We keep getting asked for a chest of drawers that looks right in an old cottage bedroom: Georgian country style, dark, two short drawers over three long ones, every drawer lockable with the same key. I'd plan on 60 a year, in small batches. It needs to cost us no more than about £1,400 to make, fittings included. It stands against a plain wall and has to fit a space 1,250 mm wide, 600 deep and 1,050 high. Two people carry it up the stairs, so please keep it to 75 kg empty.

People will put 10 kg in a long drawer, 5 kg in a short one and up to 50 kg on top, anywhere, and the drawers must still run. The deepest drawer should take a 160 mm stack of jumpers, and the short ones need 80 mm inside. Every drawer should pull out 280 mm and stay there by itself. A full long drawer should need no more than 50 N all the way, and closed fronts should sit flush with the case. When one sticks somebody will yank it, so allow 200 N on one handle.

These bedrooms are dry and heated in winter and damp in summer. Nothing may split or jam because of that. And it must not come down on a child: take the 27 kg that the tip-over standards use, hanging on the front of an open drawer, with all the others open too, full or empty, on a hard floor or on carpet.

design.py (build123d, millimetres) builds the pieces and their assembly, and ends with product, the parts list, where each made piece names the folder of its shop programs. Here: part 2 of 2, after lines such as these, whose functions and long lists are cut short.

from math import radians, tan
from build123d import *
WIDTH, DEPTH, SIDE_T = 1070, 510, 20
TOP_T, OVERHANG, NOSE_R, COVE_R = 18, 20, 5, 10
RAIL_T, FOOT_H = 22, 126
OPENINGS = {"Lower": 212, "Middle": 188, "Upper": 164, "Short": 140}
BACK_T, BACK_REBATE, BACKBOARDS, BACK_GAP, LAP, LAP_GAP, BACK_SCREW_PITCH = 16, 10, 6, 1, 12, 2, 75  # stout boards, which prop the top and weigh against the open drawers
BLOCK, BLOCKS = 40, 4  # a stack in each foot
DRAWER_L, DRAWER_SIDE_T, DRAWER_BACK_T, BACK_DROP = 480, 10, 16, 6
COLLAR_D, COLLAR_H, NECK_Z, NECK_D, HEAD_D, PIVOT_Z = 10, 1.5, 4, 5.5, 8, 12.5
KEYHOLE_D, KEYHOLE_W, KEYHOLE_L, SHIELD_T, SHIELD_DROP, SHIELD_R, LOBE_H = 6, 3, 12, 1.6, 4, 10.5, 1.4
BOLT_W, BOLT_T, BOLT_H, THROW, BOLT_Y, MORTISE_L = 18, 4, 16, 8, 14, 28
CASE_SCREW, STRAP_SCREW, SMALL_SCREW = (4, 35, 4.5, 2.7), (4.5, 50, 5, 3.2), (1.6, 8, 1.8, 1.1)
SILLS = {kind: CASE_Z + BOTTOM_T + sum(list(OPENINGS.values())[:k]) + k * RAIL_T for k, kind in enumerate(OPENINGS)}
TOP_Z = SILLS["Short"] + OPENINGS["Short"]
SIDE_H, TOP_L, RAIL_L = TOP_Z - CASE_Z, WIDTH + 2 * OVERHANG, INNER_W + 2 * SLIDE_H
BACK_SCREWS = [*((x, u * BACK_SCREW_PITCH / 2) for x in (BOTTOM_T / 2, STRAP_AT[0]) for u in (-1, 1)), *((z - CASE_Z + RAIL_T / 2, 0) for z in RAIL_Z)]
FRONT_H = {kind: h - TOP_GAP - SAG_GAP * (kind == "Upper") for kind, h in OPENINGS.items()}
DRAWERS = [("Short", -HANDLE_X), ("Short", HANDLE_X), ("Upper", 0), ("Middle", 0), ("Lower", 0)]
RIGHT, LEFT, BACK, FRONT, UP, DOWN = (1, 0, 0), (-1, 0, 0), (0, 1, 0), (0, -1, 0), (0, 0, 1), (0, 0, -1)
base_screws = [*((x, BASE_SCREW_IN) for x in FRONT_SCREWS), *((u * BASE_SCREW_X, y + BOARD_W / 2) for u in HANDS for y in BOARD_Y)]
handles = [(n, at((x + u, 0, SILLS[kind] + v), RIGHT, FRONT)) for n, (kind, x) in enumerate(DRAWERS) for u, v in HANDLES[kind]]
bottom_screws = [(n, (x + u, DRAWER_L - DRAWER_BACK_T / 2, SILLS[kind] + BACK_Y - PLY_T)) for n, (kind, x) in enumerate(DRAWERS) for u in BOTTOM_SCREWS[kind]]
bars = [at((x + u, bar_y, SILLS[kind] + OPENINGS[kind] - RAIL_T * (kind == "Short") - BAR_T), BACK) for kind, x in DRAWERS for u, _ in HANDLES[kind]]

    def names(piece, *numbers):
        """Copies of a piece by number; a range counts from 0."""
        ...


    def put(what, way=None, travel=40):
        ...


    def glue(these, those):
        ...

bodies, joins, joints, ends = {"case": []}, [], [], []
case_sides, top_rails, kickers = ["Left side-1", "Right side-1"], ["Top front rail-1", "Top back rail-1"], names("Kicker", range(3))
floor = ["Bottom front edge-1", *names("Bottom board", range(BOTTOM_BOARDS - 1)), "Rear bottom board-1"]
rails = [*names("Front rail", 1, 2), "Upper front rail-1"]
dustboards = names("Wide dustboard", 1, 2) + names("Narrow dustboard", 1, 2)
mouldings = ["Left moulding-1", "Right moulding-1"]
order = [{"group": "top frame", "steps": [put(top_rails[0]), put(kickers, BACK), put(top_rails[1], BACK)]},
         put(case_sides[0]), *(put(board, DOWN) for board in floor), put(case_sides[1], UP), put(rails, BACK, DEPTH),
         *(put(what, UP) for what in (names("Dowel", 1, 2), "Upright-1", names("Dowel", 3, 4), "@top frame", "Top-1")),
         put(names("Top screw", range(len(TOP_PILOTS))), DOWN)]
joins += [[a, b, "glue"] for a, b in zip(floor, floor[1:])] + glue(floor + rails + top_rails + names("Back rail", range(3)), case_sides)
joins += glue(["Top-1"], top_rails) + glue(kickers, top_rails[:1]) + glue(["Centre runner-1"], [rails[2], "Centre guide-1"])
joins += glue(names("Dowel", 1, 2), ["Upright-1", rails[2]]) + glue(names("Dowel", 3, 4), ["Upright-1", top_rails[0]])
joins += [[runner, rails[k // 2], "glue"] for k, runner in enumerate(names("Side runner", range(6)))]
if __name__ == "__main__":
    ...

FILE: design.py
    joins += [[board, rail, "glue"] for board, rail in zip(dustboards, rails + rails[2:])]
    joins += [[stop, [rails[2], rails[2], rails[1], rails[0], floor[0]][k // 2], "glue"] for k, stop in enumerate(names("Drawer stop", range(10)))]
    joins += [[bar, [top_rails[0], *rails[::-1]][k // 2], "glue"] for k, bar in enumerate(names("Catch bar", range(len(bars))))]
    order += [{"group": "centre runner", "steps": [put("Centre runner-1"), put("Centre guide-1", UP), put(names("Guide screw", 1, 2), UP)]}]
    order += [put(what, BACK, DEPTH) for what in (names("Side runner", range(6)), "@centre runner", dustboards, names("Back rail", range(3)))]
    order += [put(names("Drawer stop", range(10)), FRONT, 60), put(names("Catch bar", range(len(bars))), DOWN)]
    order += [put(board, BACK) for board in ("Left backboard-1", *names("Backboard", range(BACKBOARDS - 2)), "Right backboard-1")]
    order += [put(what, BACK, 60) for what in (names("Back screw", range(BACKBOARDS * len(BACK_SCREWS))), names("Wall strap", 1, 2), names("Strap screw", 1, 2))]

    # The base
    base = [put("Front moulding-1"), put("Biscuit-1", LEFT), put("Biscuit-2", RIGHT), put(mouldings[0], LEFT), put("Biscuit-3", RIGHT),
            put("Base rail-1", RIGHT), put("Biscuit-4", RIGHT), put(mouldings[1], RIGHT)]
    for k, (moulding, front, side, rear) in enumerate(zip(mouldings, ("Left-hand bracket-1", "Right-hand bracket-2"), ("Right-hand bracket-1", "Left-hand bracket-2"),
                                                          ("Left rear bracket-1", "Right rear bracket-1"))):
        brace, spline, stacks = f"Rear brace-{k + 1}", f"Foot spline-{k + 1}", [names("Glue block", range(n * BLOCKS, (n + 1) * BLOCKS)) for n in (2 * k, 2 * k + 1)]
        joins += glue([moulding, f"Biscuit-{1 + k}", front], ["Front moulding-1"]) + glue([moulding, f"Biscuit-{3 + k}"], ["Base rail-1"])
        joins += glue([side, rear, brace, *names("Biscuit", 1 + k, 3 + k)], [moulding]) + glue([front], [side]) + glue([brace], [rear, "Base rail-1"])
        joins += glue([spline, *stacks[0]], [front, side]) + glue(stacks[1], [rear, brace])
        joins += [[a, b, "glue"] for stack in stacks for a, b in zip(stack, [moulding, *stack])]
        base += [put(what, DOWN, FOOT_H + 10) for what in (front, side, spline, rear, brace, *stacks[0], *stacks[1])]
    order += [{"group": "base", "steps": base}, put("@base", DOWN), put(names("Base screw", range(len(base_screws))), DOWN)]

    # The drawers, with their locks and handles
    packed = ["Key-1", *names("Wall bracket", 1, 2)]  # delivered lying in a drawer
    for n, (kind, x) in enumerate(DRAWERS):
        drawer, copy = f"drawer {n + 1}", n + 1 if kind == "Short" else 1
        front, back, pair = f"{kind} drawer front-{copy}", f"{kind} drawer back-{copy}", names(f"{kind} drawer side", 2 * copy - 1, 2 * copy)
        bottom, lock, bolt = f"Short drawer bottom-{copy}" if kind == "Short" else f"Long drawer bottom-{n - 1}", f"Lock-{n + 1}", f"Lock bolt-{n + 1}"
        steps = [put(pair[0]), put([front, back], RIGHT), put(pair[1], RIGHT), put(bottom, BACK, DRAWER_L),
                 put(names("Bottom screw", *(k + 1 for k, (m, _) in enumerate(bottom_screws) if m == n)), DOWN),
                 put(names("Slide strip", 4 * n + 1, 4 * n + 2), DOWN), put(names("Slide strip", 4 * n + 3, 4 * n + 4), UP),
                 put([lock, bolt], BACK), put(names("Lock screw", range(4 * n, 4 * n + 4)), BACK),
                 put(f"Escutcheon-{n + 1}", FRONT), put(names("Escutcheon screw", 2 * n + 1, 2 * n + 2), FRONT)]
        bodies[drawer], bodies[f"bolt {n + 1}"] = [c for step in steps for c in step["put"] if c != bolt], [bolt]
        joins += glue(pair, [front, back]) + glue([bottom], [front])
        joins += [[strip, board, "glue"] for strip, board in zip(names("Slide strip", range(4 * n, 4 * n + 4)), pair * 2)]
        # Turned up, the catches stop a drawer at TRAVEL; turned aside, as here, they let it come out.
        joints += [{"name": drawer, "type": "slide", "on": "case", "moves": drawer, "at": [x, 0, SILLS[kind]], "axis": FRONT, "range": [0, DRAWER_L], "comes_out": True},
                   {"name": f"lock {n + 1}", "type": "slide", "on": drawer, "moves": f"bolt {n + 1}", "at": [x, BOLT_Y, SILLS[kind] + FRONT_H[kind]], "axis": UP,
                    "range": [0, THROW], "holds_by": [lock, bolt]}]
        ends += [{"joint": drawer, "at": 0, "between": [front, f"Drawer stop-{2 * n + 1}"]}]
        for k, place in [(k + 1, place) for k, (m, place) in enumerate(handles) if m == n]:
            fixings = [names(piece, 2 * k - 1, 2 * k) for piece in ("Post", "Washer", "Post screw, thread lock")]
            order += [{"group": f"handle {k}", "steps": [put(f"Bail-{k}"), put(fixings[0][0], RIGHT, 15), put(fixings[0][1], LEFT, 15), put(f"Backplate-{k}", BACK)]}]
            steps += [put(f"@handle {k}", FRONT), put(fixings[1], BACK), put(fixings[2], BACK), put(f"Catch-{k}", FRONT), put(f"Catch screw-{k}", FRONT)]
            bodies[drawer] += [f"Backplate-{k}", *sum(fixings, []), f"Catch-{k}", f"Catch screw-{k}"]
            bodies[f"bail {k}"] = [f"Bail-{k}"]
            joints += [{"name": f"bail {k}", "type": "hinge", "on": drawer, "moves": f"bail {k}", "at": (place * Pos(0, 0, PIVOT_Z)).position, "axis": LEFT, "slack": True}]
        order += [{"group": drawer, "steps": steps + [put(packed, UP, FRONT_H[kind])] * (n == 0)}, put(f"@{drawer}", FRONT, DRAWER_L + 20)]
    bodies["drawer 1"] += packed
    joins += [[copy, "Short drawer bottom-1", "rests"] for copy in packed]

    def made(material, finish, *pieces):
        return {name: {"folder": name.lower().replace(" ", "_").replace("-", "_"), "material": material, "finish": finish} for name in pieces}

    product = {
        "name": "Oak chest of drawers", "yearly": 60,

        "pieces": {
            **made("oak", "dark walnut stain", "Top", *(c[:-2] for c in case_sides + mouldings), "Bottom front edge", "Front rail", "Upper front rail", "Upright", "Front moulding",
                   "Left-hand bracket", "Right-hand bracket", "Left rear bracket", "Right rear bracket", "Rear brace", "Glue block", *(f"{k} drawer front" for k in OPENINGS)),
            **made("oak", "oak", "Top front rail", "Top back rail", "Kicker", "Side runner", "Centre runner", "Centre guide", "Drawer stop", "Catch", "Catch bar", *(f"{k} drawer side" for k in OPENINGS)),
            **made("pine", "pine", "Bottom board", "Rear bottom board", "Base rail", "Back rail", "Backboard", "Left backboard", "Right backboard", *(f"{k} drawer back" for k in OPENINGS)),
            **made("plywood", "plywood", "Wide dustboard", "Narrow dustboard", "Short drawer bottom", "Long drawer bottom", "Foot spline"),
            **made("brass CC754S", "brass", "Backplate", "Bail", "Escutcheon"), **made("brass C360", "brass", "Post"),
            **{name: {"bought": "brass cut drawer lock 64 mm, 32 mm to pin, lever action, all five keyed alike", "material": "brass", "finish": "brass"} for name in ("Lock", "Lock bolt")},
            "Key": {"bought": "pipe key for the drawer locks", "material": "brass", "finish": "brass"},
            "Slide strip": {"bought": "self-adhesive UHMW-PE slide strip 10 x 1, cut to 444", "material": "UHMW-PE", "finish": "black plastic"},
            "Escutcheon screw": {"bought": "brass round-head wood screw DIN 96 1.6 x 8", "material": "brass", "finish": "brass",
                                 "threads": [{"male": True, "d": SMALL_SCREW[0], "pitch": -0.7, "from": [0, 0, -SHIELD_T], "to": [0, 0, -SMALL_SCREW[1]]}]},
            "Wall strap": {"bought": "anti-tip furniture strap 25 x 500, nylon webbing with eyelet and cam buckle, 600 N", "material": "PA6", "finish": "black plastic"},
            "Wall bracket": {"bought": "slotted wall bracket for a 25 anti-tip strap, with two 4.5 x 50 screws and wall plugs", "material": "steel DC01", "finish": "zinc steel"},
            "Strap screw": {"bought": "WOOD 4.5x50", "material": "stainless steel 304", "finish": "stainless steel"},
            "Dowel": {"bought": "fluted beech dowel 8 x 30", "material": "beech", "finish": "beech"},
            "Biscuit": {"bought": "beech jointing biscuit No. 10", "material": "beech", "finish": "beech"},
            **{name: {"bought": size, "material": "brass", "finish": "brass"} for name, size in (
                ("Washer", "ISO7089 M4"), ("Post screw, thread lock", "ISO7045 M4x20"), ("Lock screw", "WOOD 3x16"), ("Bottom screw", "WOOD 3x20"), ("Catch screw", "WOOD 3x20"),
                ("Base screw", "WOOD 3.5x30"), ("Guide screw", "WOOD 3.5x30"), ("Top screw", "WOOD 4x35"), ("Back screw", "WOOD 4x35"))}},
        "bodies": bodies, "joins": joins, "joints": joints, "stops": ends, "order": order,
        # 50 kg on the top, 10 kg in each long drawer and 5 kg in each short one
        "carries": [{"on": ["Top-1"], "newtons": 500}, {"on": names("Long drawer bottom", 1, 2, 3), "newtons": 300}, {"on": names("Short drawer bottom", 1, 2), "newtons": 100}],
        "show": [{"move": {"bail 3": 70, "bail 4": 70}, "seconds": 0.6}, {"move": {"drawer 3": 280}, "seconds": 1.2}, {"move": {"drawer 3": 0}, "seconds": 1.2},
                 {"move": {"bail 3": 0, "bail 4": 0, "bail 1": 70}, "seconds": 0.6}, {"move": {"drawer 1": 280}, "seconds": 1},
                 {"move": {"drawer 1": 0}, "seconds": 1}, {"move": {"bail 1": 0}, "seconds": 0.4}],
        "spec": {"size": [TOP_L, None, TOP_Z + TOP_T], "loads": [{"on": "Bail-1", "newtons": 200, "way": FRONT}]}}
